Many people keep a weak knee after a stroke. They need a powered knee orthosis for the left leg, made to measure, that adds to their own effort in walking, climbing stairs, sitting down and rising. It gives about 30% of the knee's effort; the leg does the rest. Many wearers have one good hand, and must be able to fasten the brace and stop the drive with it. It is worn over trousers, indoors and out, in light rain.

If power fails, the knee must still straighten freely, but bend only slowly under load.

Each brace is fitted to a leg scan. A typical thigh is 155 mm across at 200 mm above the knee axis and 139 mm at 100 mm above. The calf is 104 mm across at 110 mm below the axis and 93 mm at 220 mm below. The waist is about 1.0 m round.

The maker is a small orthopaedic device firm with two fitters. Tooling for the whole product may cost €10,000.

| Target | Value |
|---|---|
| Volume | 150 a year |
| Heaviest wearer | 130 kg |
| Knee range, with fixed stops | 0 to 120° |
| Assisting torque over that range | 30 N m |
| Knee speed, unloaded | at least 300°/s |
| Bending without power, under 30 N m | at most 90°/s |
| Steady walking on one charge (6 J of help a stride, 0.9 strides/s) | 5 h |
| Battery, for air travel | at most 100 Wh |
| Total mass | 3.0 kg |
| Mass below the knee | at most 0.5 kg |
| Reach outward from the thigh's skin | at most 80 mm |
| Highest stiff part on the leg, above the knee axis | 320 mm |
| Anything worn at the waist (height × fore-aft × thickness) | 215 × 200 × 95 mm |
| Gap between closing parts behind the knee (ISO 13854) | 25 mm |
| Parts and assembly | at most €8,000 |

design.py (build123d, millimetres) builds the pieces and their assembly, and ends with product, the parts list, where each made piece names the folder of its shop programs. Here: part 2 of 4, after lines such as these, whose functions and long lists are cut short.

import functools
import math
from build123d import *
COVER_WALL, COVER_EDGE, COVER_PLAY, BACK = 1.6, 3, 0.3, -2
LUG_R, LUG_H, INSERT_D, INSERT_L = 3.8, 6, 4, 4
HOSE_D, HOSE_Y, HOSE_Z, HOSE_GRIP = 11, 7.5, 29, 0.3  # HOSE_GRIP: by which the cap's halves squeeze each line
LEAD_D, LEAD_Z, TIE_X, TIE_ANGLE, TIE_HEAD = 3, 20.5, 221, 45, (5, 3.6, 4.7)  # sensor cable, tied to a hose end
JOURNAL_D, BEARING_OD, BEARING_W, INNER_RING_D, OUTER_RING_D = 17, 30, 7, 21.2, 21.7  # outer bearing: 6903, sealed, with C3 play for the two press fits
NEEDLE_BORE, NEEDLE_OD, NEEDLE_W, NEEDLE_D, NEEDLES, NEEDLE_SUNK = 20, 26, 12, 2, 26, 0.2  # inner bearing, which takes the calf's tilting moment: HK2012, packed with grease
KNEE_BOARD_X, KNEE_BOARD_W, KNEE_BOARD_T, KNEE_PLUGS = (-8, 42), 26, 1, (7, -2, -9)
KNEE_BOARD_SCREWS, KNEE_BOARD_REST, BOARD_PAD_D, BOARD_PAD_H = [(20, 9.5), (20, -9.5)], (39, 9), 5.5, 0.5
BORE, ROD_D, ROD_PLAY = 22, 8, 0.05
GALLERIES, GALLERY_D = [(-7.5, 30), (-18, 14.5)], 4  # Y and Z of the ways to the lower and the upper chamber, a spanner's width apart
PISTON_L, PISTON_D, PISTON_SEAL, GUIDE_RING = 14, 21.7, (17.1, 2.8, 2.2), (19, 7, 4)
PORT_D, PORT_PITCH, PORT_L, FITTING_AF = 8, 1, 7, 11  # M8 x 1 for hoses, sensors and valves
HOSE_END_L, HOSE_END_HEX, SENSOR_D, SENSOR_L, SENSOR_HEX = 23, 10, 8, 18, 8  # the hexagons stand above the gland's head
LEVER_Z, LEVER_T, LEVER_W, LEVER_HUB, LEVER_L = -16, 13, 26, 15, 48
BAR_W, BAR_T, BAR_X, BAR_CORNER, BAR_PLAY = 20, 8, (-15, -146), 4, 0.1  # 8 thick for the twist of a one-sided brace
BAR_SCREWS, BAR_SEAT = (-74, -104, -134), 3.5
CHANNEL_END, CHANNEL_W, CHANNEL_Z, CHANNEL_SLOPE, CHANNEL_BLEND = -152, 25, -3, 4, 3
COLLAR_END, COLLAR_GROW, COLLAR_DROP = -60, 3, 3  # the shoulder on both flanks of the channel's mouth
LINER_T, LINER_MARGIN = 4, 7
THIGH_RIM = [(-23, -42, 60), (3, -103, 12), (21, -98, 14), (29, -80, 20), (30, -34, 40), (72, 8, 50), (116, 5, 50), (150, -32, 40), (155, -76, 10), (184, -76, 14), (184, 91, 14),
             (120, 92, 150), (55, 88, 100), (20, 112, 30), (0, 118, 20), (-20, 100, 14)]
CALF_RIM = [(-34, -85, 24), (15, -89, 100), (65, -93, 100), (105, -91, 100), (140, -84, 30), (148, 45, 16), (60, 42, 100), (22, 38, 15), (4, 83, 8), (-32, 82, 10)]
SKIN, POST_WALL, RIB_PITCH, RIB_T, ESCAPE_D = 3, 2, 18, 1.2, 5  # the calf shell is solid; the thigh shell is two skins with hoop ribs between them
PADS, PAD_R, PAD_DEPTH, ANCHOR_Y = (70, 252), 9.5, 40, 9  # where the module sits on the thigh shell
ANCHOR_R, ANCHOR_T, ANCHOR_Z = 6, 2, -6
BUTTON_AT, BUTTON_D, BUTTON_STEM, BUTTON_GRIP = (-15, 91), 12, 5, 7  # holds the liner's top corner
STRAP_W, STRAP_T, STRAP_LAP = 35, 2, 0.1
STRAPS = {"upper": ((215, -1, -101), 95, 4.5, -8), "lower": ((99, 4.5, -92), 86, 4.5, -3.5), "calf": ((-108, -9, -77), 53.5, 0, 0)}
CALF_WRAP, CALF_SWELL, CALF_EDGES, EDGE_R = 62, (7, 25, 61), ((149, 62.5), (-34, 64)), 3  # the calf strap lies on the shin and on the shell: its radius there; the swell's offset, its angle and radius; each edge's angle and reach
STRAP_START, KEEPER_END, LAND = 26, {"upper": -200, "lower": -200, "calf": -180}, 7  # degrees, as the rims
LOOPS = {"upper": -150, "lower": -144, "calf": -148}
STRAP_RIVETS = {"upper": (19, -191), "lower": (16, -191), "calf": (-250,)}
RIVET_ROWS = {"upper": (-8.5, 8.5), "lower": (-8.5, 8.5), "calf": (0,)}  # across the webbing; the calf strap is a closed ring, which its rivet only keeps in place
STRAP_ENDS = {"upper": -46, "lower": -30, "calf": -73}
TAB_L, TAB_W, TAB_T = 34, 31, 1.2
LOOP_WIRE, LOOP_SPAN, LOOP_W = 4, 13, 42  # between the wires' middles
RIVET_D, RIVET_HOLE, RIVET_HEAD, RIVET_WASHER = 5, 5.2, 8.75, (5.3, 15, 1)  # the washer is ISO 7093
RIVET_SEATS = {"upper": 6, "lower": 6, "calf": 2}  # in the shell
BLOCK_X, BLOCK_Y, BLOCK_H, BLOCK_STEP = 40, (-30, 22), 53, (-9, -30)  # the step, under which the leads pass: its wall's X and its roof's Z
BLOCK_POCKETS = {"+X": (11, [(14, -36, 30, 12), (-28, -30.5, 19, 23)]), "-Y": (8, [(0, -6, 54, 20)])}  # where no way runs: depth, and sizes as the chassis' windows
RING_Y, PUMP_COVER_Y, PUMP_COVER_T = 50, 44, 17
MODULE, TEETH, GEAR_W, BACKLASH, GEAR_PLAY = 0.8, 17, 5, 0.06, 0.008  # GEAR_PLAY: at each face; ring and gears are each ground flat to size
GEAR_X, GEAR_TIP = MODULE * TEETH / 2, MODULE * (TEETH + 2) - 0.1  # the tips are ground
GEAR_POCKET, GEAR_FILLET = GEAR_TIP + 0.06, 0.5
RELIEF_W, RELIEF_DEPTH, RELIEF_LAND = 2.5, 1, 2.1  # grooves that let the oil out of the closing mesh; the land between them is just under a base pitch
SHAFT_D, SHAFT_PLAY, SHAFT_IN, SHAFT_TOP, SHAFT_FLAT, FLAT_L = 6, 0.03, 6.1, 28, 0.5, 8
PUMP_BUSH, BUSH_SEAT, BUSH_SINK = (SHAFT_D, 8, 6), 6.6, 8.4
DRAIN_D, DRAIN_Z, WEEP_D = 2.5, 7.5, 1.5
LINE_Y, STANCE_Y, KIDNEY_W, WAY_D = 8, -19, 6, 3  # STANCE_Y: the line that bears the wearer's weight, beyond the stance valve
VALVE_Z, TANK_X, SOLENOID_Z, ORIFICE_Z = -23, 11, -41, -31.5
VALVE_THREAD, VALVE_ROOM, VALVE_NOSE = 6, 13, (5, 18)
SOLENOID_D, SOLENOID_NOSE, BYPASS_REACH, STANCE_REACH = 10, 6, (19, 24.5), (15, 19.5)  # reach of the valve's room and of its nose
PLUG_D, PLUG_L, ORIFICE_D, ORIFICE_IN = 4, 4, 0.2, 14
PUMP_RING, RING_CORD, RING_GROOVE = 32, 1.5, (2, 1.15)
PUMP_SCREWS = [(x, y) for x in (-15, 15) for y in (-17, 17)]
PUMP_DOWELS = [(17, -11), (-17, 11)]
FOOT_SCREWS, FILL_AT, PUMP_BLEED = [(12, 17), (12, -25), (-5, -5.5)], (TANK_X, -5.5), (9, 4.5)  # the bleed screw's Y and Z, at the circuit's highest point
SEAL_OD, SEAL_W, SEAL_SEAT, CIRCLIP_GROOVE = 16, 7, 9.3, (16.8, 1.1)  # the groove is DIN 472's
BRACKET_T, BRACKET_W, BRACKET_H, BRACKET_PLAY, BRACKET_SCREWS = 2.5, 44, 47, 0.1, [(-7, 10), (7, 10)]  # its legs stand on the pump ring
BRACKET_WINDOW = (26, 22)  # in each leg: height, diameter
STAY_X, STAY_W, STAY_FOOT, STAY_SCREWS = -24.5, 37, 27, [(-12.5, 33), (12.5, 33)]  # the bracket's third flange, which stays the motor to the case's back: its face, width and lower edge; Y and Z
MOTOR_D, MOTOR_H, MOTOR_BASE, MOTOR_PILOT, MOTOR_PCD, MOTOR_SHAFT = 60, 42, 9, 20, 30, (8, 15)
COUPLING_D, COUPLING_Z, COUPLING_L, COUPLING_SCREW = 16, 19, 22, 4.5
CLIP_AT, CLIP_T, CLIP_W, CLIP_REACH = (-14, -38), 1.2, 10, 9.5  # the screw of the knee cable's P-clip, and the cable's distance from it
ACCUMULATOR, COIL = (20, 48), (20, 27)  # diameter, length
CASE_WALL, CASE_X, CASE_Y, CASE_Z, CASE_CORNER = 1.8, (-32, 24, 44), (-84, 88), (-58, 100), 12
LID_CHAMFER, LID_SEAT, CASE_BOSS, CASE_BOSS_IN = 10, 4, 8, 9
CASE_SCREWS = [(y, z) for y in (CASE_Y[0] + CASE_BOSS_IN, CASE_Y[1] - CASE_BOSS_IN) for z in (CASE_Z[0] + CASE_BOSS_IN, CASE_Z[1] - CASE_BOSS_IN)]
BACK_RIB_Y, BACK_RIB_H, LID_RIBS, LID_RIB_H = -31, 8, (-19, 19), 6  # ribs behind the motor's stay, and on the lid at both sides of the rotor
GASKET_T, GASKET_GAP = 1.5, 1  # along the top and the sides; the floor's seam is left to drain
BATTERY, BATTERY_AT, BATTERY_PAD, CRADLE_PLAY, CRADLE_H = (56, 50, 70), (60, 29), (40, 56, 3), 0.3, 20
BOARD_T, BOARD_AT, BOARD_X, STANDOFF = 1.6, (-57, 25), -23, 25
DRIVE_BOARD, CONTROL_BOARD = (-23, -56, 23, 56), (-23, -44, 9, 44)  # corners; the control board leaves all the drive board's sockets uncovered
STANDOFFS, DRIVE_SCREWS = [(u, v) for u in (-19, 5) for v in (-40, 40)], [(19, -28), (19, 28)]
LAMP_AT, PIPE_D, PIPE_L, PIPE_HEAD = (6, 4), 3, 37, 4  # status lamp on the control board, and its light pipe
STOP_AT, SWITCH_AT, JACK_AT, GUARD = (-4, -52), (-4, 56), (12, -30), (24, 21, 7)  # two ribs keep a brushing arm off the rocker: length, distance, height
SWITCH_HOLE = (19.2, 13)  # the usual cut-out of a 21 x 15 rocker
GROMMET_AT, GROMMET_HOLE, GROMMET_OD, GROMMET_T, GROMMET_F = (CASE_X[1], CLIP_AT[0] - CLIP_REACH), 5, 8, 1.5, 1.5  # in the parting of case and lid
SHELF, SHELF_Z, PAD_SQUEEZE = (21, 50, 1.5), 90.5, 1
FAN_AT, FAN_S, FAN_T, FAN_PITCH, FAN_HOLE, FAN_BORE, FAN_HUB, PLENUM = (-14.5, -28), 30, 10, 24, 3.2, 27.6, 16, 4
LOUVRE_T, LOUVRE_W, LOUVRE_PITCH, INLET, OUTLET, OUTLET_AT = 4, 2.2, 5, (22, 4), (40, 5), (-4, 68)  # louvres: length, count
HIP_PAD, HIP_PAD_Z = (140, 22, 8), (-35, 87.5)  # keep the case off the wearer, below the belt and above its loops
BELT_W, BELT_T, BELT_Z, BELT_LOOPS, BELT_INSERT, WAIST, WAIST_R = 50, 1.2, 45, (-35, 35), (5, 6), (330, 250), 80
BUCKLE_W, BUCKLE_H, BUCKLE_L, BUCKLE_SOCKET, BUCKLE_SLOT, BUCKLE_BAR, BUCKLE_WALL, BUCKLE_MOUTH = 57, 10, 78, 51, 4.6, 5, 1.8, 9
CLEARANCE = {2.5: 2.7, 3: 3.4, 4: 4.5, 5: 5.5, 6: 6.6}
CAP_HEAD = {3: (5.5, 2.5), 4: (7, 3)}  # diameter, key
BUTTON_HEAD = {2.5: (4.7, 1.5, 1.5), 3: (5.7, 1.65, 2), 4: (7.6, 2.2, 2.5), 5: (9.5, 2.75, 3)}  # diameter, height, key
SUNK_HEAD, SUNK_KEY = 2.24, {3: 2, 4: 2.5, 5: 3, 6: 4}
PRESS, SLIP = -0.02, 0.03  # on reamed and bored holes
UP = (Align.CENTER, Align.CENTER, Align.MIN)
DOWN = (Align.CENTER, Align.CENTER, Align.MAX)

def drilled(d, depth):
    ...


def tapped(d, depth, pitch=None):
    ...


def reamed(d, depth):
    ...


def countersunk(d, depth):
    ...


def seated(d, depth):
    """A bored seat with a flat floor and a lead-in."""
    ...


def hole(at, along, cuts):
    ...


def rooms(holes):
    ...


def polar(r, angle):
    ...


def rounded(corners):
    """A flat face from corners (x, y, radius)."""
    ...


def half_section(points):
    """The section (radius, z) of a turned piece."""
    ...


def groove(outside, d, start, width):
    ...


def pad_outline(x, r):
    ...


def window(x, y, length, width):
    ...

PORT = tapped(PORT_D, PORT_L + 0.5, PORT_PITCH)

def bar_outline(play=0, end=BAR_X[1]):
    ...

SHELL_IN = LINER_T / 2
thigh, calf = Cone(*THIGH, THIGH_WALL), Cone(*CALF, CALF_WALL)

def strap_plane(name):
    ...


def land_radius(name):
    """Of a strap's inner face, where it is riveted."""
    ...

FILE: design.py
def strap_sector(name, inner, outer, width, start, end):
    """A piece of a ring about a strap's axis, by distances from the strap's inner face."""
    r, plane = land_radius(name), strap_plane(name)
    corners = [plane.from_local_coords((*polar(r + out, start), z * width / 2)) for out, z in ((inner, -1), (outer, -1), (outer, 1), (inner, 1))]
    return Solid.revolve(Face(Wire.make_polygon(corners)), end - start, Axis(plane.origin, plane.z_dir))


@functools.cache
def rivet_places(name):
    """Each rivet's head on its washer, Z outward, and the length that it grips: washer, webbing and its seat in the shell."""
    places = []
    for angle in STRAP_RIVETS[name]:
        stack = RIVET_WASHER[2] + (2 * STRAP_T + STRAP_LAP if name != "calf" and angle < LOOPS[name] else STRAP_T)
        places += [(strap_plane(name).location * Rot(0, 0, angle) * Pos(land_radius(name) + stack, 0, row) * Rot(0, 90, 0), round(stack + RIVET_SEATS[name])) for row in RIVET_ROWS[name]]
    return places


def rivet_rooms(name):
    return [Solid.make_cylinder(d / 2, 25, Plane(place * Pos(0, 0, -start - 25))) for place, grip in rivet_places(name) for d, start in ((RIVET_HOLE, 0), (RIVET_HEAD + 1, grip))]


def rivet_posts(name):
    return [Solid.make_cylinder((RIVET_HEAD + 1) / 2 + POST_WALL, 30, Plane(place * Pos(0, 0, -30))) for place, _ in rivet_places(name)]


@functools.cache
def button_place():
    return thigh.upright(*BUTTON_AT, SHELL_IN + BUTTON_GRIP).location


def make_thigh_shell():
    posts = rivet_posts("upper") + rivet_posts("lower") + [extrude(pad_outline(x, PAD_R - 0.5), amount=-PAD_DEPTH) for x in PADS]
    posts.append(button_place() * Cylinder(BUTTON_D / 2 + POST_WALL / 2, 3 * BUTTON_GRIP))
    leg = thigh.wall(-35, SHELL_IN + 1)
    with BuildPart() as shell:
        add(thigh.shell(THIGH_RIM))
        for name in ("upper", "lower"):
            for angle in STRAP_RIVETS[name]:  # lands for the straps
                add(strap_sector(name, -RIVET_SEATS[name], 0, STRAP_W + 1, angle - LAND, angle + LAND))
        add([extrude(pad_outline(x, PAD_R), amount=-PAD_DEPTH, mode=Mode.PRIVATE) - leg for x in PADS])
        with Locations(*[(x, y) for x in PADS for y in (-ANCHOR_Y, ANCHOR_Y)]):
            Cylinder(CLEARANCE[5] / 2, 1 - ANCHOR_Z, align=DOWN, mode=Mode.SUBTRACT)
        add(rivet_rooms("upper") + rivet_rooms("lower"), mode=Mode.SUBTRACT)
        with Locations(button_place()):
            Cylinder(BUTTON_STEM / 2, 3 * BUTTON_GRIP, mode=Mode.SUBTRACT)
            Cylinder(BUTTON_D / 2 + 0.25, BUTTON_GRIP, align=UP, mode=Mode.SUBTRACT)
        add(thigh.hollows(THIGH_RIM, posts), mode=Mode.SUBTRACT)
        extrude([pad_outline(x, ANCHOR_R + 0.25).moved(Pos(0, 0, ANCHOR_Z)) for x in PADS], amount=-PAD_DEPTH, mode=Mode.SUBTRACT)
    return shell.part


def channel_outline(grow, z, end=CHANNEL_END):
    w, end = CHANNEL_W / 2 + grow, end - grow
    return rounded([(end, -w, 4 + grow), (-LEVER_L - 0.5, -w, 0), (-LEVER_L - 0.5, w, 0), (end, w, 4 + grow)]).moved(Pos(0, 0, z))


def channel():
    with BuildPart() as ridge:
        loft([channel_outline(CHANNEL_SLOPE, CHANNEL_Z - 15), channel_outline(0, CHANNEL_Z)], ruled=True)
        fillet(ridge.edges().group_by(Axis.Z)[-1].sort_by(Axis.X)[:-1], CHANNEL_BLEND)
        loft([channel_outline(COLLAR_GROW + CHANNEL_SLOPE, CHANNEL_Z - 15, COLLAR_END), channel_outline(COLLAR_GROW, CHANNEL_Z - COLLAR_DROP, COLLAR_END)], ruled=True)
    return ridge.part


def make_calf_shell():
    leg = calf.wall(-25, SHELL_IN + 1)
    with BuildPart() as shell:
        add(calf.shell(CALF_RIM))
        for angle in STRAP_RIVETS["calf"]:  # land for the strap
            add(strap_sector("calf", -8, 0, 0.6 * STRAP_W, angle - 1.5 * LAND, angle + 1.5 * LAND) - leg)
        add(channel() - leg)
        extrude(bar_outline(0.15).moved(Pos(0, 0, LEVER_Z)), amount=BAR_T + 0.25, mode=Mode.SUBTRACT)
        with Locations((-LEVER_L - 0.5, 0, LEVER_Z - 0.3)):
            Box(LEVER_L, 2 * LEVER_W, LEVER_T, align=(Align.MIN, Align.CENTER, Align.MIN), mode=Mode.SUBTRACT)
        for x in BAR_SCREWS:
            add(hole((x, 0, LEVER_Z - BAR_SEAT), (0, 0, 1), countersunk(4, BAR_SEAT)), mode=Mode.SUBTRACT)
            with Locations((x, 0, LEVER_Z - BAR_SEAT)):
                Cylinder(SUNK_HEAD * 4 / 2, BAR_T, align=DOWN, mode=Mode.SUBTRACT)
        add(rivet_rooms("calf"), mode=Mode.SUBTRACT)
    return shell.part


def make_liner(cone, rim):
    with BuildPart() as liner:
        add(cone.patch(rim, LINER_MARGIN, -SHELL_IN, SHELL_IN))
    return liner.part


def make_thigh_liner():
    return make_liner(thigh, THIGH_RIM)


def make_calf_liner():
    return make_liner(calf, CALF_RIM)


def make_anchor_plate():
    with BuildPart() as plate:
        extrude(pad_outline(0, ANCHOR_R), amount=ANCHOR_T)
        with Locations((0, ANCHOR_Y), (0, -ANCHOR_Y)):
            Cylinder(CLEARANCE[5] / 2, ANCHOR_T, align=UP, mode=Mode.SUBTRACT)
    return plate.part


def wrapped(circles, first, last):
    """The middle line of webbing that runs round circles (x, y, radius; clockwise if negative), from one polar angle to another: arcs (x, y, radius, start, sweep), with straights between."""
    angles = [first]
    for (x0, y0, r0), (x1, y1, r1) in zip(circles, circles[1:]):
        heading = math.degrees(math.atan2(y1 - y0, x1 - x0) - math.asin((r1 - r0) / math.hypot(x1 - x0, y1 - y0)))
        angles += [heading - math.copysign(90, r) for r in (r0, r1)]
    angles.append(last)
    return [(x, y, abs(r), a, (b - a) % math.copysign(360, r)) for (x, y, r), a, b in zip(circles, angles[::2], angles[1::2])]


def make_webbing(arcs, width, thickness=STRAP_T, rivets=()):
    with BuildPart() as webbing:
        with BuildSketch(Plane.XY.offset(-width / 2)):
            with BuildLine():
                sides = [[CenterArc((x, y), r + side * math.copysign(thickness / 2, sweep), start, sweep) for x, y, r, start, sweep in arcs] for side in (1, -1)]
                for side in sides:
                    for a, b in zip(side, side[1:]):
                        Line(a @ 1, b @ 0)
                Line(sides[0][0] @ 0, sides[1][0] @ 0)
                Line(sides[0][-1] @ 1, sides[1][-1] @ 1)
            make_face()
        extrude(amount=width, dir=(0, 0, 1))
        for angle, row in rivets:
            with Locations(Plane((0, 0, row), x_dir=(0, 0, 1), z_dir=(*polar(1, angle), 0)).location):
                Cylinder(RIVET_HOLE / 2, 100, align=UP, mode=Mode.SUBTRACT)
    return webbing.part


def strap_circles(name):
    """The inner run, the run that is folded back on it, and the loop's two bars."""
    r, bar = STRAPS[name][1], (LOOP_WIRE + STRAP_T) / 2 + 0.05
    reach = r + STRAP_T / 2 + bar + 0.05
    half = math.degrees(math.asin(LOOP_SPAN / 2 / reach))
    return (0, 0, -r - STRAP_T / 2), (0, 0, r + 1.5 * STRAP_T + STRAP_LAP), (*polar(reach, LOOPS[name] + half), bar), (*polar(reach, LOOPS[name] - half), bar)


def strap_path(name):
    inner, outer, front_bar, rear_bar = strap_circles(name)
    if name != "calf":
        return wrapped([inner, front_bar, outer], STRAP_START, STRAP_ENDS[name])
    _, y, z = STRAPS[name][0]  # the calf strap goes right round, over the shell and its channel
    half, (*offset, swell) = STRAP_T / 2, CALF_SWELL
    rear_edge, front_edge = [(*polar(reach - EDGE_R, angle), -EDGE_R - half) for angle, reach in CALF_EDGES]
    ridge = [(CHANNEL_Z - z - 2, y + side * (CHANNEL_W / 2 - 0.5), -2 - half) for side in (1, -1)]
    shell = [rear_edge, (0, 0, -CALF_WRAP - half), (*polar(*offset), -swell - half), *ridge, front_edge]
    return wrapped([outer, rear_bar, inner, *shell, inner, front_bar, outer], KEEPER_END[name], STRAP_ENDS[name])


def keeper_path(name):
    inner, outer, _, rear_bar = strap_circles(name)
    return wrapped([outer, rear_bar, inner], KEEPER_END[name], KEEPER_END[name])


def tab_path(name):
    r = STRAPS[name][1] + 2 * STRAP_T + STRAP_LAP + TAB_T / 2
    sweep = math.degrees(TAB_L / r)
    return [(0, 0, r, STRAP_ENDS[name] + 3 - sweep, sweep)]


def make_strap(name):
    """Loop-faced webbing, pulled tight through the loop and pressed back on itself; the hook tape sewn on the returning run is drawn as part of it"""
    return make_webbing(strap_path(name), STRAP_W, rivets=[(STRAP_RIVETS[name][0], row) for row in RIVET_ROWS[name]])


def make_loop_keeper(name):
    return make_webbing(keeper_path(name), STRAP_W, rivets=[(STRAP_RIVETS[name][1], row) for row in RIVET_ROWS[name]])


def make_strap_tab(name):
    """The grip by which the strap is peeled open."""
    return make_webbing(tab_path(name), TAB_W, TAB_T)


def loop_place(name):
    _, _, a, b = strap_circles(name)
    return strap_plane(name).location * Pos((a[0] + b[0]) / 2, (a[1] + b[1]) / 2) * Rot(0, 0, LOOPS[name]) * Rot(0, 90, 0)


# Pump and valve block

def solenoid_cavity(room, nose):
    return tapped(SOLENOID_D, PORT_L + 0.5, PORT_PITCH) + drilled(SOLENOID_D - PORT_PITCH, room) + reamed(SOLENOID_NOSE, nose + 0.5)[::2]


# The pump's rear line runs straight down to its hose. Its front line reaches the other hose through the stance valve or the orifice beside it; the bypass valve joins the two lines
FRONT_FACE, REAR_FACE = BLOCK_Y
HOSE_PORTS = [(0, STANCE_Y), (0, LINE_Y)]
VALVE_PORT = tapped(PORT_D, VALVE_THREAD + 0.5, PORT_PITCH)
VALVE_CAVITY = VALVE_PORT + drilled(PORT_D - PORT_PITCH, VALVE_ROOM) + reamed(VALVE_NOSE[0], VALVE_NOSE[1] + 0.5)[::2]
PUMP_BUSH_SEAT = [("seat", PUMP_BUSH[1], BUSH_SEAT), ("sink", BUSH_SINK, 0)]
PLUGGED = [((BLOCK_X / 2, 0, VALVE_Z), (-1, 0, 0)), ((-TANK_X, FRONT_FACE, VALVE_Z), (0, 1, 0)), ((0, FRONT_FACE, ORIFICE_Z), (0, 1, 0))]
MANIFOLD_HOLES = {
    "+Z": [((x, 0, -GEAR_W), (0, 0, -1), PUMP_BUSH_SEAT + drilled(WAY_D, -VALVE_Z - GEAR_W)) for x in (GEAR_X, -GEAR_X)]
    + [((0, y, -GEAR_W), (0, 0, -1), drilled(GALLERY_D, -SOLENOID_Z - GEAR_W + 3)) for y in (LINE_Y, -LINE_Y)]
    + [((x, y, -GEAR_W), (0, 0, -1), tapped(4, 9.2)) for x, y in PUMP_SCREWS] + [((x, y, -GEAR_W), (0, 0, -1), reamed(3 + PRESS, 5)) for x, y in PUMP_DOWELS],
    "-Z": [((*at, -BLOCK_H), (0, 0, 1), PORT) for at in (*HOSE_PORTS, FILL_AT)] + [((*at, -BLOCK_H), (0, 0, 1), tapped(4, 6.5)) for at in FOOT_SCREWS]
    + [((*at, -BLOCK_H), (0, 0, 1), drilled(d, BLOCK_H + VALVE_Z + 1)) for at, d in ((HOSE_PORTS[0], GALLERY_D), (FILL_AT, WAY_D))],
    "+X": [((BLOCK_X / 2, y, VALVE_Z), (-1, 0, 0), VALVE_CAVITY) for y in (LINE_Y, -LINE_Y)]
    + [(*PLUGGED[0], drilled(WAY_D, BLOCK_X / 2 + TANK_X) + reamed(PLUG_D, PLUG_L + 0.5)), ((BLOCK_X / 2, *CLIP_AT), (-1, 0, 0), tapped(4, 7))],
    "-X": [((-BLOCK_X / 2, y, VALVE_Z), (1, 0, 0), VALVE_CAVITY) for _, y in HOSE_PORTS],
    "+Y": [((TANK_X, REAR_FACE, VALVE_Z), (0, -1, 0), VALVE_PORT + drilled(GALLERY_D, REAR_FACE + LINE_Y - 1)),
           ((0, REAR_FACE, SOLENOID_Z), (0, -1, 0), solenoid_cavity(*BYPASS_REACH) + drilled(3.3, REAR_FACE + LINE_Y))],
    "-Y": [((0, FRONT_FACE, SOLENOID_Z), (0, 1, 0), solenoid_cavity(*STANCE_REACH)),
           (*PLUGGED[1], drilled(3.3, LINE_Y - 1.5 - FRONT_FACE) + reamed(PLUG_D, PLUG_L + 0.5)), (*PLUGGED[2], drilled(3.3, -LINE_Y - FRONT_FACE) + reamed(PLUG_D, ORIFICE_IN + PLUG_L))],
}


def block_outline(front, rear):
    x = BLOCK_X / 2
    return rounded([(-x, front, 2), (x, front, 2), (x, rear, 2), (-x, rear, 2)])


def relief_grooves():
    """From each side of the mesh to its line."""
    near = (RELIEF_LAND + RELIEF_W) / 2
    with BuildSketch() as grooves:
        with Locations((0, (near + LINE_Y) / 2), (0, -(near + LINE_Y) / 2)):
            SlotCenterToCenter(LINE_Y - near, RELIEF_W, rotation=90)
    return grooves.sketch


def pump_seal_groove(z):
    return groove(PUMP_RING + 2 * RING_GROOVE[0], PUMP_RING, z, RING_GROOVE[1])


def block_pockets(side):
    face = {"+X": Plane.YZ.offset(BLOCK_X / 2), "-Y": Plane.XZ.offset(-FRONT_FACE)}[side]
    return [window(*size).moved(face.location) for size in BLOCK_POCKETS[side][1]]


def make_manifold():
    with BuildPart() as manifold:
        extrude(block_outline(*BLOCK_Y).moved(Pos(0, 0, -GEAR_W)), amount=GEAR_W - BLOCK_H)
        with Locations((BLOCK_STEP[0], 0, BLOCK_STEP[1])):
            Box(BLOCK_X, 2 * RING_Y, BLOCK_H, align=(Align.MAX, Align.CENTER, Align.MAX), mode=Mode.SUBTRACT)
        for side, (depth, _) in BLOCK_POCKETS.items():
            extrude(block_pockets(side), amount=-depth, mode=Mode.SUBTRACT)
        extrude(relief_grooves().moved(Pos(0, 0, -GEAR_W)), amount=-RELIEF_DEPTH, mode=Mode.SUBTRACT)
        revolve(pump_seal_groove(-GEAR_W - RING_GROOVE[1]), Axis.Z, mode=Mode.SUBTRACT)
        for holes in MANIFOLD_HOLES.values():
            add(rooms(holes), mode=Mode.SUBTRACT)
    return manifold.part


PUMP_RING_HOLES = ([((x, y, 0), (0, 0, -1), reamed(3 + SLIP / 3, GEAR_W + 0.5)) for x, y in PUMP_DOWELS]
                   + [((x, y, 0), (0, 0, -1), drilled(CLEARANCE[4], GEAR_W + 0.5)) for x, y in PUMP_SCREWS])


def kidneys():
    """Where the oil comes to the mesh and leaves it."""
    with BuildSketch() as slot:
        SlotCenterToCenter(2 * LINE_Y, KIDNEY_W, rotation=90)
    return slot.face()


def gear_pocket():
    with BuildSketch() as pocket:
        with Locations((GEAR_X, 0), (-GEAR_X, 0)):
            Circle(GEAR_POCKET / 2)
        add(kidneys())
    return pocket.face()


def make_pump_ring():
    """A plate of its own, so that all the faces beside the gears are open to the grinder. It stays bare, so that the gears' tips cut their own track when the pump is run in."""
    with BuildPart() as ring:
        extrude(block_outline(-RING_Y / 2, RING_Y / 2), amount=-GEAR_W)
        extrude(gear_pocket(), amount=-GEAR_W, mode=Mode.SUBTRACT)
        add(rooms(PUMP_RING_HOLES), mode=Mode.SUBTRACT)
    return ring.part


SEAL_Z = PUMP_COVER_T - SEAL_SEAT
PUMP_COVER_HOLES = {
    "-Z": [((GEAR_X, 0, 0), (0, 0, 1), PUMP_BUSH_SEAT + drilled(SHAFT_D + 0.8, 10)), ((-GEAR_X, 0, 0), (0, 0, 1), PUMP_BUSH_SEAT), ((0, PUMP_BLEED[0], 0), (0, 0, 1), drilled(DRAIN_D, PUMP_BLEED[1] + 1))]
    + [((x, y, 0), (0, 0, 1), reamed(3 + SLIP / 3, 4.5)) for x, y in PUMP_DOWELS] + [((x, y, 0), (0, 0, 1), drilled(CLEARANCE[4], PUMP_COVER_T + 0.5)) for x, y in PUMP_SCREWS],
    "+Z": [((GEAR_X, 0, PUMP_COVER_T), (0, 0, -1), seated(SEAL_OD, SEAL_SEAT))],
    "+X": [((BLOCK_X / 2, *PUMP_BLEED), (-1, 0, 0), tapped(4, 7.5) + drilled(3.3, BLOCK_X / 2))],
    **{up: [((x, side * PUMP_COVER_Y / 2, z), (0, -side, 0), tapped(4, 8.5)) for x, z in BRACKET_SCREWS] for up, side in (("+Y", 1), ("-Y", -1))},
}


def make_pump_cover():
    with BuildPart() as cover:
        extrude(block_outline(-PUMP_COVER_Y / 2, PUMP_COVER_Y / 2), amount=PUMP_COVER_T)
        extrude(relief_grooves(), amount=RELIEF_DEPTH, mode=Mode.SUBTRACT)
        revolve(pump_seal_groove(0), Axis.Z, mode=Mode.SUBTRACT)
        for holes in PUMP_COVER_HOLES.values():
            add(rooms(holes), mode=Mode.SUBTRACT)
        with Locations((GEAR_X, 0, SEAL_Z + SEAL_W)):
            Cylinder(CIRCLIP_GROOVE[0] / 2, CIRCLIP_GROOVE[1], align=UP, mode=Mode.SUBTRACT)
    return cover.part


def gear_outline():
    """Involute teeth, 20 degrees."""
    pitch, root, tip = GEAR_X, GEAR_X - 1.25 * MODULE, GEAR_TIP / 2
    base = pitch * math.cos(math.radians(20))
    involute = lambda r: math.tan(math.acos(base / r)) - math.acos(base / r)
    half = lambda r: math.degrees((math.pi * MODULE / 2 - BACKLASH) / (2 * pitch) + involute(pitch) - involute(r))
    flank = [base + (tip - base) * k / 4 for k in range(5)]
    with BuildSketch() as gear:
        with BuildLine():
            for k in range(TEETH):
                a, step = 360 / TEETH * k, 360 / TEETH
                for side in (-1, 1):
                    Line(polar(root, a + side * half(base)), polar(base, a + side * half(base)))
                    Spline(*[polar(r, a + side * half(r)) for r in flank])
                ThreePointArc(polar(tip, a - half(tip)), polar(tip, a), polar(tip, a + half(tip)))
                ThreePointArc(polar(root, a + half(base)), polar(root, a + step / 2), polar(root, a + step - half(base)))
        make_face()
    return gear.face()


GEAR_Z = (GEAR_PLAY - GEAR_W, -GEAR_PLAY)
SHAFT_FOOT = -GEAR_W - SHAFT_IN
DRAIN = drilled(DRAIN_D, DRAIN_Z + 1 - SHAFT_FOOT)


def make_pump_gear(driven):
    """The shaft is hollow: what leaks past the upper bush runs down to the accumulator."""
    top = SHAFT_TOP if driven else SHAFT_IN
    with BuildPart() as gear:
        with Locations((0, 0, SHAFT_FOOT)):
            Cylinder((SHAFT_D - SHAFT_PLAY) / 2, top - SHAFT_FOOT, align=UP)
        chamfer(gear.edges().filter_by(GeomType.CIRCLE), 0.5)
        extrude(gear_outline().moved(Pos(0, 0, GEAR_Z[0])), amount=GEAR_Z[1] - GEAR_Z[0], dir=(0, 0, 1))
        fillet(gear.edges().filter_by(GeomType.CIRCLE).filter_by(lambda edge: edge.radius < SHAFT_D / 2).filter_by_position(Axis.Z, -GEAR_W, 0), GEAR_FILLET)
        add(hole((0, 0, SHAFT_FOOT), (0, 0, 1), DRAIN), mode=Mode.SUBTRACT)
        if driven:
            with Locations(Location((0, 0, DRAIN_Z), (0, 90, 0))):
                Cylinder(WEEP_D / 2, 2 * SHAFT_D, mode=Mode.SUBTRACT)
            with Locations((SHAFT_D / 2 - SHAFT_FLAT, 0, top)):
                Box(2, SHAFT_D, FLAT_L, align=(Align.MIN, Align.CENTER, Align.MAX), mode=Mode.SUBTRACT)
    return gear.part


MOTOR_SCREWS = [polar(MOTOR_PCD / 2, angle) for angle in (0, 120, 240)]


def make_motor_bracket():
    t, top, y = BRACKET_T, BRACKET_H, PUMP_COVER_Y / 2 + BRACKET_PLAY
    section = rounded([(-y - t, 0, 0), (-y, 0, 0), (-y, top - t, t), (y, top - t, t), (y, 0, 0), (y + t, 0, 0), (y + t, top, 2 * t), (-y - t, top, 2 * t)])
    stay = rounded([(STAY_X, STAY_FOOT, 0), (STAY_X + t, STAY_FOOT, 0), (STAY_X + t, top - t, t), (0, top - t, 0), (0, top, 0), (STAY_X, top, 2 * t)])
    with BuildPart() as bracket:
        extrude(section.moved(Plane.YZ.offset(GEAR_X).location), amount=BRACKET_W / 2, both=True)
        extrude(stay.moved(Plane.XZ.location), amount=STAY_W / 2, both=True)
        add(rooms([((STAY_X, y, z), (1, 0, 0), drilled(CLEARANCE[4], t)) for y, z in STAY_SCREWS]), mode=Mode.SUBTRACT)
        with Locations((GEAR_X, 0, top)):
            Cylinder(MOTOR_PILOT / 2, 3 * t, mode=Mode.SUBTRACT)
            with Locations(*MOTOR_SCREWS):
                Cylinder(CLEARANCE[4] / 2, 3 * t, mode=Mode.SUBTRACT)
        with Locations(*[Location((x, 0, z), (90, 0, 0)) for x, z in BRACKET_SCREWS]):
            Cylinder(CLEARANCE[4] / 2, 2 * PUMP_COVER_Y, mode=Mode.SUBTRACT)
        with Locations(Location((GEAR_X, 0, BRACKET_WINDOW[0]), (90, 0, 0))):
            Cylinder(BRACKET_WINDOW[1] / 2, 2 * PUMP_COVER_Y, mode=Mode.SUBTRACT)
    return bracket.part


# Hip case and belt

PIPE_AT = (BOARD_AT[0] + LAMP_AT[0], BOARD_AT[1] + LAMP_AT[1])
BAFFLE_Y, BAFFLE_Z = BATTERY_AT[0] - BATTERY[1] / 2 - CRADLE_PLAY - CASE_WALL, (BATTERY_AT[1] - BATTERY[2] / 2 - CRADLE_PLAY - CASE_WALL, SHELF_Z + SHELF[2])
FAN_Y = CASE_Y[1] - CASE_WALL - PLENUM
FAN_SCREWS = [(FAN_AT[0] + side * FAN_PITCH / 2, FAN_AT[1] + side * FAN_PITCH / 2) for side in (-1, 1)]


def case_outline(inset, x):
    (y0, y1), (z0, z1), c = (CASE_Y[0] + inset, CASE_Y[1] - inset), (CASE_Z[0] + inset, CASE_Z[1] - inset), CASE_CORNER - 0.6 * inset
    corners = [(y0 + c, z0), (y1 - c, z0), (y1, z0 + c), (y1, z1 - c), (y1 - c, z1), (y0 + c, z1), (y0, z1 - c), (y0, z0 + c)]
    return rounded([(y, z, COVER_EDGE) for y, z in corners]).moved(Plane.YZ.offset(x).location)


def grommet_seat():
    with BuildPart() as seat:
        with Locations((*GROMMET_AT, CASE_Z[0])):
            Cylinder(GROMMET_HOLE / 2, CASE_WALL, align=UP)
            Cylinder(GROMMET_OD / 2 + 1, CASE_WALL - GROMMET_T, align=UP)
    return seat.part


def louvres(at, y, size):
    """A raised panel on the front or rear wall, and its slots, which fall outward so that no rain runs in."""
    (length, count), way = size, math.copysign(1, y)
    with BuildPart() as panel:
        with BuildSketch(Plane((at[0], y, at[1] - LOUVRE_T / 2), x_dir=(1, 0, 0), z_dir=(0, way, 0))):
            RectangleRounded(length + 2 * LOUVRE_T, count * LOUVRE_PITCH + 2 * LOUVRE_T, 3)
        extrude(amount=LOUVRE_T)
    with BuildPart() as slots:
        with Locations(*[Location((at[0], y, at[1] + (k - count / 2 + 0.5) * LOUVRE_PITCH - 1), (-45 * way, 0, 0)) for k in range(count)]):
            Box(length, 20, LOUVRE_W)
        with Locations((at[0], y + way * (LOUVRE_T - CASE_WALL) / 2, at[1])):
            Box(length, LOUVRE_T + CASE_WALL, 60, mode=Mode.INTERSECT)
    return panel.part, slots.part


def baffle(start, end):
    """Parts the battery from the motor, and turns the fan's air toward the valves, the motor and the boards."""
    with BuildPart() as wall:
        with Locations((start, BAFFLE_Y, BAFFLE_Z[0])):
            Box(end - start, CASE_WALL, BAFFLE_Z[1] - BAFFLE_Z[0], align=Align.MIN)
    return wall.part

def make_hip_case():
    back, rim, _ = CASE_X
    floor, (_, wide, high), (y, z) = back + CASE_WALL, BATTERY, BATTERY_AT
    with BuildPart() as case:
        extrude(case_outline(0, back), amount=rim - back)
        extrude(case_outline(CASE_WALL, floor), amount=rim - floor, mode=Mode.SUBTRACT)
        with BuildSketch(Plane.YZ.offset(floor)):  # bosses for the lid
            with Locations(*CASE_SCREWS):
                Circle(CASE_BOSS / 2)
        extrude(amount=rim - floor)
        with Locations((floor, FRONT_FACE, -BLOCK_H)):  # pad under the manifold
            Box(BLOCK_X / 2 - floor, REAR_FACE - FRONT_FACE, -BLOCK_H - CASE_Z[0] - 1, align=(Align.MIN, Align.MIN, Align.MAX))
        with BuildSketch(Plane.YZ.offset(floor)):  # battery cradle
            with Locations((y, z)):
                Rectangle(wide + 2 * (CRADLE_PLAY + CASE_WALL), high + 2 * (CRADLE_PLAY + CASE_WALL))
                Rectangle(wide + 2 * CRADLE_PLAY, high + 2 * CRADLE_PLAY, mode=Mode.SUBTRACT)
            with Locations((y - 13, z + high / 2)):  # gap for the battery's lead
                Rectangle(12, 8, mode=Mode.SUBTRACT)
        extrude(amount=CRADLE_H)
        add(baffle(floor, rim))
        with Locations((floor, BACK_RIB_Y, CASE_Z[0] + CASE_WALL)):
            Box(BACK_RIB_H, CASE_WALL, CASE_Z[1] - CASE_Z[0] - 2 * CASE_WALL, align=(Align.MIN, Align.MAX, Align.MIN))
        with BuildSketch(Plane.YZ.offset(floor)):  # bosses for the motor's stay, on a beam from that rib to the baffle
            with Locations((BACK_RIB_Y, STAY_SCREWS[0][1])):
                Rectangle(BAFFLE_Y - BACK_RIB_Y, 2 * CASE_WALL, align=(Align.MIN, Align.CENTER))
            with Locations(*STAY_SCREWS):
                Circle(BELT_INSERT[0])
        extrude(amount=STAY_X - floor)
        add(rooms([((STAY_X, *at), (-1, 0, 0), [("seat", BELT_INSERT[0], BELT_INSERT[1] + 0.3)]) for at in STAY_SCREWS]), mode=Mode.SUBTRACT)
        with BuildSketch(Plane.YZ.offset(floor)):  # bosses for the boards
            with Locations(BOARD_AT):
                with Locations(*STANDOFFS, *DRIVE_SCREWS):
                    Circle(3.5)
                    Circle(INSERT_D / 2, mode=Mode.SUBTRACT)
        extrude(amount=BOARD_X - floor)
        with BuildSketch(Plane.YZ.offset(rim)):
            with Locations(*CASE_SCREWS):
                Circle(INSERT_D / 2)
        extrude(amount=-LUG_H, mode=Mode.SUBTRACT)
        with Locations(*[(back, at, BELT_Z) for at in BELT_LOOPS]):  # belt loops
            Box(BELT_T + 3.5, 14, BELT_W + 11, align=(Align.MAX, Align.CENTER, Align.CENTER))
            Box(BELT_T + 0.5, 14, BELT_W + 1, align=(Align.MAX, Align.CENTER, Align.CENTER), mode=Mode.SUBTRACT)
        with Locations(Location((back, 0, BELT_Z), (0, 90, 0))):  # boss for the screw that keeps the case in its place on the belt
            Cylinder(BELT_INSERT[0], BELT_INSERT[1] + 0.5, align=UP)
            Cylinder(BELT_INSERT[0] / 2, BELT_INSERT[1] + 0.5, align=UP, mode=Mode.SUBTRACT)
        with Locations((floor, BAFFLE_Y, SHELF_Z)):  # shelf with a lip, which keeps the leads off the rotor
            Box(*SHELF, align=(Align.MIN, Align.MAX, Align.MIN))
        with Locations((floor + SHELF[0], BAFFLE_Y, SHELF_Z)):
            Box(SHELF[2], SHELF[1], 2 * SHELF[2], align=(Align.MAX, Align.MAX, Align.MIN))
        with BuildSketch(Plane.XZ.offset(-FAN_Y)):  # the fan's seat; it draws in low at the rear, and the air leaves high at the front
            with Locations(FAN_AT):
                Rectangle(FAN_S + 1, FAN_S + 1)
                Circle(FAN_BORE / 2, mode=Mode.SUBTRACT)
        extrude(amount=-PLENUM)
        for panel, slots in (louvres(FAN_AT, CASE_Y[1], INLET), louvres(OUTLET_AT, CASE_Y[0], OUTLET)):
            add(panel)
            add(slots, mode=Mode.SUBTRACT)
        add(rooms([((u, CASE_Y[1] + LOUVRE_T, v), (0, -1, 0), [("seat", 8.6, LOUVRE_T), *drilled(CLEARANCE[4], CASE_Y[1] + LOUVRE_T - FAN_Y)]) for u, v in FAN_SCREWS]), mode=Mode.SUBTRACT)
        with BuildSketch(Plane.XY.offset(CASE_Z[0])):
            with Locations(*HOSE_PORTS, FILL_AT):
                Circle(FITTING_AF / 2 + 2)
        extrude(amount=-BLOCK_H - CASE_Z[0], mode=Mode.SUBTRACT)
        add(grommet_seat(), mode=Mode.SUBTRACT)
        add(rooms([((u, v, CASE_Z[0]), (0, 0, 1), countersunk(4, 6)) for u, v in FOOT_SCREWS]), mode=Mode.SUBTRACT)
        with BuildSketch(Plane.XY.offset(CASE_Z[1])):
            with Locations(STOP_AT):
                Circle(8.1)
            with Locations(SWITCH_AT):
                Rectangle(*SWITCH_HOLE)
        extrude(amount=-CASE_WALL, mode=Mode.SUBTRACT)
        with BuildSketch(Plane.XY.offset(CASE_Z[1])):
            with Locations(SWITCH_AT):
                with GridLocations(0, GUARD[1], 1, 2):
                    SlotOverall(GUARD[0], CASE_WALL)
        extrude(amount=GUARD[2])
        with Locations(Location((JACK_AT[0], CASE_Y[0], JACK_AT[1]), (90, 0, 0))):
            Cylinder(4.1, 3 * CASE_WALL, mode=Mode.SUBTRACT)
    return case.part


def gasket_outline(play=0):
    with BuildSketch() as strip:
        add(case_outline(-5 * play, 0).moved(Plane.YZ.location.inverse()))
        add(case_outline(CASE_WALL + play, 0).moved(Plane.YZ.location.inverse()), mode=Mode.SUBTRACT)
        with Locations((0, CASE_Z[0] + CASE_CORNER + COVER_EDGE - play)):
            Rectangle(300, 50, align=(Align.CENTER, Align.MAX), mode=Mode.SUBTRACT)
    return strip.face()


def make_lid_gasket():
    with BuildPart() as gasket:
        extrude(gasket_outline(), amount=GASKET_T)
    return gasket.part


def make_hip_lid():
    back, rim, face = CASE_X
    w, press = CASE_WALL, back + CASE_WALL + BATTERY[0] + BATTERY_PAD[2] - PAD_SQUEEZE
    with BuildPart() as lid:
        loft([case_outline(0, rim), case_outline(0, face - LID_CHAMFER), case_outline(LID_CHAMFER, face)], ruled=True)
        loft([case_outline(w, rim), case_outline(w, face - LID_CHAMFER - 0.8), case_outline(LID_CHAMFER + 0.8, face - w)], ruled=True, mode=Mode.SUBTRACT)
        with BuildSketch(Plane.YZ.offset(rim)):
            with Locations(*CASE_SCREWS):
                Circle(CASE_BOSS / 2 + 0.5)
        extrude(amount=face - w - rim)
        add(baffle(rim + COVER_PLAY, face - w))
        loft([case_outline(0, rim), case_outline(0, face - LID_CHAMFER), case_outline(LID_CHAMFER, face)], ruled=True, mode=Mode.INTERSECT)
        extrude(gasket_outline(0.2).moved(Plane.YZ.offset(rim).location), amount=GASKET_GAP, mode=Mode.SUBTRACT)
        with BuildSketch(Plane.YZ.offset(press)):  # ribs that press the battery into its cradle
            with Locations(BATTERY_AT):
                with GridLocations(0, 20, 1, 3):
                    Rectangle(BATTERY_PAD[0] - 10, w)
        extrude(amount=face - w - press)
        with Locations((face - w, BAFFLE_Y, BRACKET_H - BRACKET_T / 2)):  # rib that props the lid on the motor's bracket
            Box(face - w - GEAR_X - BRACKET_W / 2 - COVER_PLAY, BAFFLE_Y + PUMP_COVER_Y / 2, w, align=(Align.MAX, Align.MAX, Align.CENTER))
        with Locations(*[(face - w, y, BRACKET_H - BRACKET_T / 2) for y in LID_RIBS]):
            Box(LID_RIB_H, w, CASE_Z[1] - LID_CHAMFER - BRACKET_H + BRACKET_T, align=(Align.MAX, Align.CENTER, Align.MIN))
        for start, thick in ((rim - 3, w), (rim + GASKET_GAP, w + 1)):  # tongues that locate the lid, and their roots on its wall
            with BuildSketch(Plane.YZ.offset(start)):
                with Locations((CASE_Y[0] + 1.5 * w + 0.25, BELT_Z), (CASE_Y[1] - 1.5 * w - 0.25, FAN_AT[1])):
                    Rectangle(thick, 24)
                with Locations(*[(y, z) for y in (-50, 50) for z in (CASE_Z[0] + 1.5 * w + 0.25, CASE_Z[1] - 1.5 * w - 0.25)]):
                    Rectangle(24, thick)
            extrude(amount=face - LID_CHAMFER + 1 - start)
        with BuildSketch(Plane.YZ.offset(face)):  # sleeve for the light pipe
            with Locations(PIPE_AT):
                Circle(PIPE_D / 2 + w)
        extrude(amount=-3 * w)
        add(hole((face, *PIPE_AT), (-1, 0, 0), drilled(PIPE_D, 3 * w)), mode=Mode.SUBTRACT)
        add(grommet_seat(), mode=Mode.SUBTRACT)
        for y, z in CASE_SCREWS:
            add(hole((face, y, z), (-1, 0, 0), [("seat", 6.2, face - rim - LID_SEAT), *drilled(CLEARANCE[3], face - rim)]), mode=Mode.SUBTRACT)
    return lid.part


BELT_SIDE = CASE_X[0] - BELT_T / 2
BUCKLE_AT = (BELT_SIDE - WAIST[0] / 2, -WAIST[1] / 2 - 4)


def belt_path():
    """From the buckle's socket round the waist to its plug; it is sewn to the socket, and its length is set in the plug's ladder."""
    r, lap, bar = WAIST_R, WAIST_R + BELT_T + 0.5, 4.4
    left, right, front, rear = BELT_SIDE - r, BELT_SIDE - WAIST[0] + r, r - WAIST[1] / 2, WAIST[1] / 2 - r
    socket = (BUCKLE_AT[0] + BUCKLE_SOCKET - BUCKLE_BAR / 2, BUCKLE_AT[1], -bar)
    plug = (BUCKLE_AT[0] - BUCKLE_L + BUCKLE_SOCKET + BUCKLE_BAR / 2, BUCKLE_AT[1], -bar)
    return wrapped([(left, front, -lap), socket, (left, front, r), (left, rear, r), (right, rear, r), (right, front, r), plug, (right, front, -lap)], -55, -125)


def make_belt():
    with BuildPart() as belt:
        add(make_webbing(belt_path(), BELT_W, BELT_T))
        with Locations(Location((BELT_SIDE, 0, 0), (0, 90, 0))):
            Cylinder(CLEARANCE[4] / 2, 2 * BELT_T, mode=Mode.SUBTRACT)
    return belt.part


def make_pad(length, width, thickness):
    with BuildPart() as pad:
        with BuildSketch():
            RectangleRounded(length, width, 4)
        extrude(amount=thickness)
    return pad.part


def make_battery_pad():
    return make_pad(*BATTERY_PAD)


def make_hip_pad():
    return make_pad(*HIP_PAD)


# Boards, bare

def make_knee_board():
    with BuildPart() as board:
        with BuildSketch():
            with Locations((sum(KNEE_BOARD_X) / 2, 0)):
                RectangleRounded(KNEE_BOARD_X[1] - KNEE_BOARD_X[0], KNEE_BOARD_W, 2)
            with Locations(*KNEE_BOARD_SCREWS):
                Circle(CLEARANCE[2.5] / 2, mode=Mode.SUBTRACT)
        extrude(amount=KNEE_BOARD_T)
    return board.part


def make_hip_board(corners, holes):
    u0, v0, u1, v1 = corners
    with BuildPart() as board:
        with BuildSketch():
            with Locations(((u0 + u1) / 2, (v0 + v1) / 2)):
                RectangleRounded(u1 - u0, v1 - v0, 2)
            with Locations(*holes):
                Circle(1.6, mode=Mode.SUBTRACT)
        extrude(amount=BOARD_T)
    return board.part


def make_drive_board():
    return make_hip_board(DRIVE_BOARD, STANDOFFS + DRIVE_SCREWS)


def make_control_board():
    return make_hip_board(CONTROL_BOARD, STANDOFFS)


# Bought parts

def make_screw(kind, d, length):
    with BuildPart() as screw:
        Cylinder(d / 2, length, align=DOWN)
        if kind == "ISO4762":
            (head, key), top = CAP_HEAD[d], d
            Cylinder(head / 2, d, align=UP)
        elif kind == "ISO7380":
            head, top, key = BUTTON_HEAD[d]
            revolve(half_section([(0, 0), (head / 2, 0), (head / 2, 0.15 * top), (0.45 * head, 0.4 * top), (0.2 * head, top), (0, top)]), Axis.Z)
        elif kind == "ISO10642":
            head, top, key = SUNK_HEAD * d, 0, SUNK_KEY[d]
            revolve(half_section([(0, 0), (head / 2, 0), (d / 2, (d - head) / 2), (0, (d - head) / 2)]), Axis.Z)
        elif kind == "TAPPING":
            top, key = 0.83 * d, 0.7 * d
            revolve(half_section([(0, 0), (0.95 * d, 0), (0.95 * d, 0.48 * d), (0.62 * d, top), (0, top)]), Axis.Z)
        else:
            top, key = 0, d / 2
        with BuildSketch(Plane.XY.offset(top)):
            RegularPolygon(key / 2, 6, major_radius=False)
        extrude(amount=-0.45 * d, mode=Mode.SUBTRACT)
    return screw.part


def make_ring(inside, outside, width):
    with BuildPart() as ring:
        Cylinder(outside / 2, width, align=UP)
        Cylinder(inside / 2, width, align=UP, mode=Mode.SUBTRACT)
    return ring.part


def make_bearing_ring(inside, outside):
    with BuildPart() as ring:
        add(make_ring(inside, outside, BEARING_W))
        chamfer(ring.edges().filter_by(GeomType.CIRCLE).filter_by(lambda edge: round(2 * edge.radius, 1) in (JOURNAL_D, BEARING_OD)), 0.3)
    return ring.part


def make_needle_cup():
    with BuildPart() as cup:
        Cylinder(NEEDLE_OD / 2, NEEDLE_W, align=UP)
        fillet(cup.edges().filter_by(GeomType.CIRCLE), 0.8)
        with Locations((0, 0, 1)):
            Cylinder(NEEDLE_BORE / 2 + NEEDLE_D, NEEDLE_W - 2, align=UP, mode=Mode.SUBTRACT)
        Cylinder(NEEDLE_BORE / 2 + 0.2 * NEEDLE_D, NEEDLE_W, align=UP, mode=Mode.SUBTRACT)
    return cup.part


def make_needles():
    middle = (NEEDLE_BORE + NEEDLE_D) / 2
    with BuildPart() as needles:
        with Locations((0, 0, NEEDLE_W / 2)):
            Cylinder(middle + 0.25 * NEEDLE_D, NEEDLE_W - 2.2)  # the cage
            Cylinder(middle - 0.2 * NEEDLE_D, NEEDLE_W, mode=Mode.SUBTRACT)
            with PolarLocations(middle, NEEDLES):
                Cylinder(NEEDLE_D / 2 - 0.01, NEEDLE_W - 3.4)
    return needles.part


def make_circlip():
    outer, lug, eye, gap = CIRCLIP_GROOVE[0] / 2, 3.8, 1.7, 4.2
    with BuildPart() as clip:
        with BuildSketch():
            Circle(outer)
            with Locations((0, -0.4)):
                Circle(outer - 1.6, mode=Mode.SUBTRACT)
            with Locations(Rot(0, 0, 36), Rot(0, 0, -36)):
                with Locations((0, lug - eye - outer)):
                    Circle(eye)
                    Circle(eye / 2, mode=Mode.SUBTRACT)
            Rectangle(gap, 2 * outer, align=(Align.CENTER, Align.MAX), mode=Mode.SUBTRACT)
        extrude(amount=1)
    return clip.part


def make_guide_ring():
    with BuildPart() as ring:
        add(make_ring(GUIDE_RING[0], BORE - 0.04, GUIDE_RING[2] - 0.2))
        Box(BORE, 1, 10, align=(Align.MIN, Align.CENTER, Align.CENTER), mode=Mode.SUBTRACT)
    return ring.part


def make_pin(d, length):
    with BuildPart() as pin:
        Cylinder(d / 2, length, align=UP)
        chamfer(pin.edges().filter_by(GeomType.CIRCLE), min(0.1 * d, 0.4))
    return pin.part


def make_bush(inside, outside, length):
    with BuildPart() as bush:
        Cylinder(outside / 2, length, align=UP)
        chamfer(bush.edges().filter_by(GeomType.CIRCLE), 0.2)
        Cylinder(inside / 2, length, align=UP, mode=Mode.SUBTRACT)
    return bush.part


def make_insert(d=INSERT_D, length=INSERT_L):
    with BuildPart() as insert:
        Cylinder(d / 2, length, align=DOWN)
        Cylinder((d - 1) / 2, length, align=DOWN, mode=Mode.SUBTRACT)
    return insert.part


def make_o_ring(bore, cord=RING_CORD):
    with BuildPart() as ring:
        Torus((bore + cord) / 2, cord / 2)
    return ring.part


def make_rivet(grip):
    r, h = RIVET_D / 2, RIVET_HEAD / 2
    with BuildPart() as rivet:
        revolve(half_section([(0, 3), (0.7 * h, 2), (h, 0), (r, 0), (r, -grip), (h, -grip), (0.7 * h, -grip - 2), (0, -grip - 3)]), Axis.Z)
    return rivet.part


def make_liner_button():
    with BuildPart() as button:
        Cylinder(BUTTON_D / 2, 2, align=UP)
        fillet(button.edges().group_by(Axis.Z)[-1], 1.6)
        r, z = BUTTON_STEM / 2 - 0.1, -BUTTON_GRIP - 0.2
        revolve(half_section([(0, 0), (r, 0), (r, z), (r + 0.45, z), (r - 0.4, z - 1.4), (0, z - 1.4)]), Axis.Z)
        Box(2.6, BUTTON_D, 2 * BUTTON_GRIP, align=DOWN, mode=Mode.SUBTRACT)
    return button.part


def make_strap_loop():
    with BuildPart() as loop:
        with BuildSketch():
            RectangleRounded(LOOP_W + LOOP_WIRE, LOOP_SPAN + LOOP_WIRE, LOOP_WIRE + 1.5)
            RectangleRounded(LOOP_W - LOOP_WIRE, LOOP_SPAN - LOOP_WIRE, 1.5, mode=Mode.SUBTRACT)
        extrude(amount=LOOP_WIRE / 2, both=True)
        fillet(loop.edges().group_by(Axis.Z)[0] + loop.edges().group_by(Axis.Z)[-1], LOOP_WIRE / 2 - 0.05)
    return loop.part


def make_fitting(hexagon, body=None, stud=(PORT_D, PORT_L), stem=(), bore=0):
    """What screws into a port, sealing under its hexagon. hexagon: across flats, height; body, stud and stem: diameter, reach."""
    with BuildPart() as fitting:
        with BuildSketch():
            RegularPolygon(hexagon[0] / 2, 6, major_radius=False)
        extrude(amount=hexagon[1])
        if body:
            with Locations((0, 0, hexagon[1])):
                Cylinder(body[0] / 2, body[1] - hexagon[1], align=UP)
        Cylinder(stud[0] / 2, stud[1], align=DOWN)
        start = stud[1]
        for d, reach in stem:
            with Locations((0, 0, -start)):
                Cylinder(d / 2, reach - start, align=DOWN)
            start = reach
        if bore:
            Cylinder(bore / 2, 100, mode=Mode.SUBTRACT)
    return fitting.part


def make_hose_end():
    return make_fitting((FITTING_AF, HOSE_END_HEX), (HOSE_D, HOSE_END_L), bore=3.5)


def make_pressure_sensor():
    return make_fitting((FITTING_AF, SENSOR_HEX), (SENSOR_D, SENSOR_L))


def make_valve(head):
    return make_fitting((FITTING_AF, head), stud=(PORT_D, VALVE_THREAD), stem=((VALVE_NOSE[0] - 0.02, VALVE_NOSE[1]),))


def make_solenoid_valve(reach):
    return make_fitting((14, 5), (COIL[0], COIL[1] + 5), (SOLENOID_D, PORT_L), ((SOLENOID_NOSE - 0.02, reach[1]),))


def make_expander(bore=0):
    """A plug or, with a bore, a restrictor, as it lies spread in its hole."""
    with BuildPart() as expander:
        add(make_pin(PLUG_D + 0.08, PLUG_L))
        if bore:
            Cylinder(bore / 2, PLUG_L, align=UP, mode=Mode.SUBTRACT)
    return expander.part


def make_accumulator():
    return make_fitting((FITTING_AF, 4), (ACCUMULATOR[0], ACCUMULATOR[1] + 4), (PORT_D, VALVE_THREAD))


def make_fill_coupler():
    return make_fitting((FITTING_AF, HOSE_END_HEX), (9, HOSE_END_L - 3))


def make_standoff():
    with BuildPart() as standoff:
        with BuildSketch():
            RegularPolygon(2.75, 6, major_radius=False)
        extrude(amount=STANDOFF)
        Cylinder(1.5, 6, align=DOWN)
        with Locations((0, 0, STANDOFF)):
            Cylinder(1.5, 7, align=DOWN, mode=Mode.SUBTRACT)
    return standoff.part


def make_motor_stator():
    with BuildPart() as stator:
        Cylinder(MOTOR_D / 2, MOTOR_BASE, align=UP)
        Cylinder(MOTOR_D / 2 - 5.5, MOTOR_H - 5, align=UP)
        Cylinder(MOTOR_PILOT / 2 - 0.02, BRACKET_T, align=DOWN)
        Cylinder(MOTOR_SHAFT[0] / 2 + 0.03, 100, mode=Mode.SUBTRACT)
        with Locations(*MOTOR_SCREWS):
            Cylinder(2, 7, align=UP, mode=Mode.SUBTRACT)
    return stator.part


def make_motor_rotor():
    r, (d, reach) = MOTOR_D / 2, MOTOR_SHAFT
    with BuildPart() as rotor:
        revolve(half_section([(0, -reach), (d / 2, -reach), (d / 2, MOTOR_H - 4.8), (r - 5, MOTOR_H - 4.8), (r - 5, MOTOR_BASE + 0.5), (r, MOTOR_BASE + 0.5), (r, MOTOR_H - 2), (r - 2, MOTOR_H), (0, MOTOR_H)]), Axis.Z)
        with Locations((d / 2 - SHAFT_FLAT, 0, -reach)):
            Box(2, d, FLAT_L + 2, align=(Align.MIN, Align.CENTER, Align.MIN), mode=Mode.SUBTRACT)
    return rotor.part


def make_coupling():
    with BuildPart() as coupling:
        Cylinder(COUPLING_D / 2, COUPLING_L, align=UP)
        revolve([groove(20, COUPLING_D - 1, z, 0.6) for z in (8.4, 13)], Axis.Z, mode=Mode.SUBTRACT)
        Cylinder(SHAFT_D / 2, 9.5, align=UP, mode=Mode.SUBTRACT)
        with Locations((0, 0, COUPLING_L)):
            Cylinder(MOTOR_SHAFT[0] / 2, 9.5, align=DOWN, mode=Mode.SUBTRACT)
        with Locations(*[Location((0, 0, z), (0, 90, 0)) for z in (COUPLING_SCREW, COUPLING_L - COUPLING_SCREW)]):
            Cylinder(1.5, COUPLING_D, align=UP, mode=Mode.SUBTRACT)
    return coupling.part


def make_shaft_seal():
    r, o = SHAFT_D / 2, SEAL_OD / 2
    with BuildPart() as seal:
        revolve(half_section([(r + 1.5, SEAL_W), (o - 0.4, SEAL_W), (o, SEAL_W - 0.7), (o, 0.7), (o - 0.4, 0), (o - 1.4, 0), (o - 1.4, 5), (r + 2, 5), (r + 2.4, 0.4), (r + 1.5, 0.4), (r - 0.1, 2), (r + 1.4, 5)]), Axis.Z)
    return seal.part


def make_battery():
    with BuildPart() as battery:
        with BuildSketch():
            RectangleRounded(*BATTERY[:2], 9)
        extrude(amount=BATTERY[2] / 2, both=True)
    return battery.part


def make_stop_button():
    with BuildPart() as button:
        Cylinder(14.5, 18, align=UP)
        fillet(button.edges().group_by(Axis.Z)[-1], 5)
        revolve(groove(40, 20, 0, 9), Axis.Z, mode=Mode.SUBTRACT)
        Cylinder(8, 9, align=DOWN)
        Cylinder(7, 20, align=DOWN)
    return button.part


def make_nut(d, flats, height):
    with BuildPart() as nut:
        with BuildSketch():
            RegularPolygon(flats / 2, 6, major_radius=False)
            Circle(d / 2, mode=Mode.SUBTRACT)
        extrude(amount=height)
    return nut.part


def make_power_switch():
    with BuildPart() as switch:
        Box(21, 15, 2, align=UP)
        Box(SWITCH_HOLE[0] - 0.3, SWITCH_HOLE[1] - 0.3, 11, align=DOWN)
        Box(7.8, 4.8, 17, align=DOWN)
        with BuildSketch(Plane.XZ):
            Polygon((-8.3, 2), (8.3, 2), (8.3, 5), (-8.3, 3), align=None)
        extrude(amount=5, both=True)
        with BuildSketch(Plane.XZ):  # the wedges that snap in behind the panel
            end = SWITCH_HOLE[0] / 2 - 0.15
            Polygon((end, -0.8), (end, -7), (end + 0.75, -2.4), align=None)
            mirror(about=Plane.YZ)
        extrude(amount=2.8, both=True)
    return switch.part


def make_charge_socket():
    with BuildPart() as socket:
        Cylinder(5, 2, align=UP)
        Cylinder(4, 8, align=DOWN)
        Cylinder(3.25, 13, align=DOWN)
        with Locations((0, 0, 2)):
            Cylinder(2.8, 10, align=DOWN, mode=Mode.SUBTRACT)
            Cylinder(1.05, 10, align=DOWN)
    return socket.part


def make_socket_cap():
    with BuildPart() as cap:
        Cylinder(5.5, 2, align=UP)
        with Locations((0, 5.5, 1)):  # tab
            Box(5, 6, 1, align=UP)
        Cylinder(2.9, 5, align=DOWN)
        Cylinder(1.2, 5, align=DOWN, mode=Mode.SUBTRACT)
    return cap.part


def make_fan_frame():
    """Its outlet face is at Z 0."""
    with BuildPart() as frame:
        with BuildSketch():
            RectangleRounded(FAN_S, FAN_S, 2.5)
            Circle(FAN_BORE / 2, mode=Mode.SUBTRACT)
            with GridLocations(FAN_PITCH, FAN_PITCH, 2, 2):
                Circle(FAN_HOLE / 2, mode=Mode.SUBTRACT)
        extrude(amount=FAN_T)
        with BuildSketch():
            Circle(FAN_HUB / 2)
            with PolarLocations((FAN_HUB + FAN_BORE) / 4, 3, start_angle=-90):
                Rectangle((FAN_BORE - FAN_HUB) / 2 + 1, 3)
        extrude(amount=1.8)
        Cylinder(1.5, FAN_T - 2, align=UP)
    return frame.part


def make_fan_rotor():
    with BuildPart() as rotor:
        with Locations((0, 0, 2.2)):
            Cylinder(FAN_HUB / 2, FAN_T - 2.7, align=UP)
        with Locations((0, 0, FAN_T / 2 + 0.8)):
            with PolarLocations((FAN_HUB + FAN_BORE) / 4 - 1.2, 7):
                Box(5.4, 8, 0.7, rotation=(45, 0, 0))
        Cylinder(1.55, FAN_T - 1.9, align=UP, mode=Mode.SUBTRACT)
    return rotor.part


def make_light_pipe():
    with BuildPart() as pipe:
        Cylinder(PIPE_HEAD / 2, 1, align=UP)
        fillet(pipe.edges().group_by(Axis.Z)[-1], 0.8)
        Cylinder(PIPE_D / 2 + 0.1, 4, align=DOWN)  # ribbed, to grip the hole
        Cylinder(PIPE_D / 2 - 0.1, PIPE_L, align=DOWN)
    return pipe.part


def make_grommet():
    with BuildPart() as grommet:
        with Locations((0, 0, GROMMET_F / 2), (0, 0, -GROMMET_T - GROMMET_F / 2)):
            Cylinder(GROMMET_OD / 2, GROMMET_F)
        fillet(grommet.edges(), 0.4 * GROMMET_F)
        Cylinder(GROMMET_HOLE / 2, GROMMET_T, align=DOWN)
        Cylinder(LEAD_D / 2, 10, mode=Mode.SUBTRACT)
        fillet(grommet.edges().filter_by(GeomType.CIRCLE).filter_by(lambda edge: abs(edge.radius - LEAD_D / 2) < 0.01), 0.2 * GROMMET_F)
    return grommet.part


def make_cable_clip():
    r = LEAD_D / 2 + CLIP_T
    with BuildPart() as clip:
        with BuildSketch(Plane.XZ):
            Rectangle(CLIP_REACH + CLIP_W / 2, 2 * CLIP_T, align=Align.MIN)
            with Locations((0, r)):
                Circle(r)
                Circle(LEAD_D / 2, mode=Mode.SUBTRACT)
        extrude(amount=CLIP_W / 2, both=True)
        fillet(clip.edges().filter_by(Axis.Z).group_by(Axis.X)[-1], 0.4 * CLIP_W)
        with Locations((CLIP_REACH, 0)):
            Cylinder(2.2, 10, mode=Mode.SUBTRACT)
    return clip.part


def make_cable_tie():
    """Drawn tight round a hose end and the cable on it."""
    r, lead = HOSE_D / 2, (HOSE_D + LEAD_D) / 2
    angle = math.degrees(math.acos((HOSE_D - LEAD_D) / 2 / lead))
    with BuildPart() as tie:
        for out, mode in ((1, Mode.ADD), (0, Mode.SUBTRACT)):
            (x0, y0), (x1, y1) = polar(r + out, angle), polar(LEAD_D / 2 + out, angle)
            with BuildSketch():
                Circle(r + out)
                Polygon((x0, -y0), (lead + x1, -y1), (lead + x1, y1), (x0, y0), align=None)
                with Locations((lead, 0)):
                    Circle(LEAD_D / 2 + out)
            extrude(amount=1.25, both=True, mode=mode)
        with Locations((0, r + 0.1, 0)):
            Box(*TIE_HEAD, align=(Align.CENTER, Align.MIN, Align.CENTER))
    return tie.part
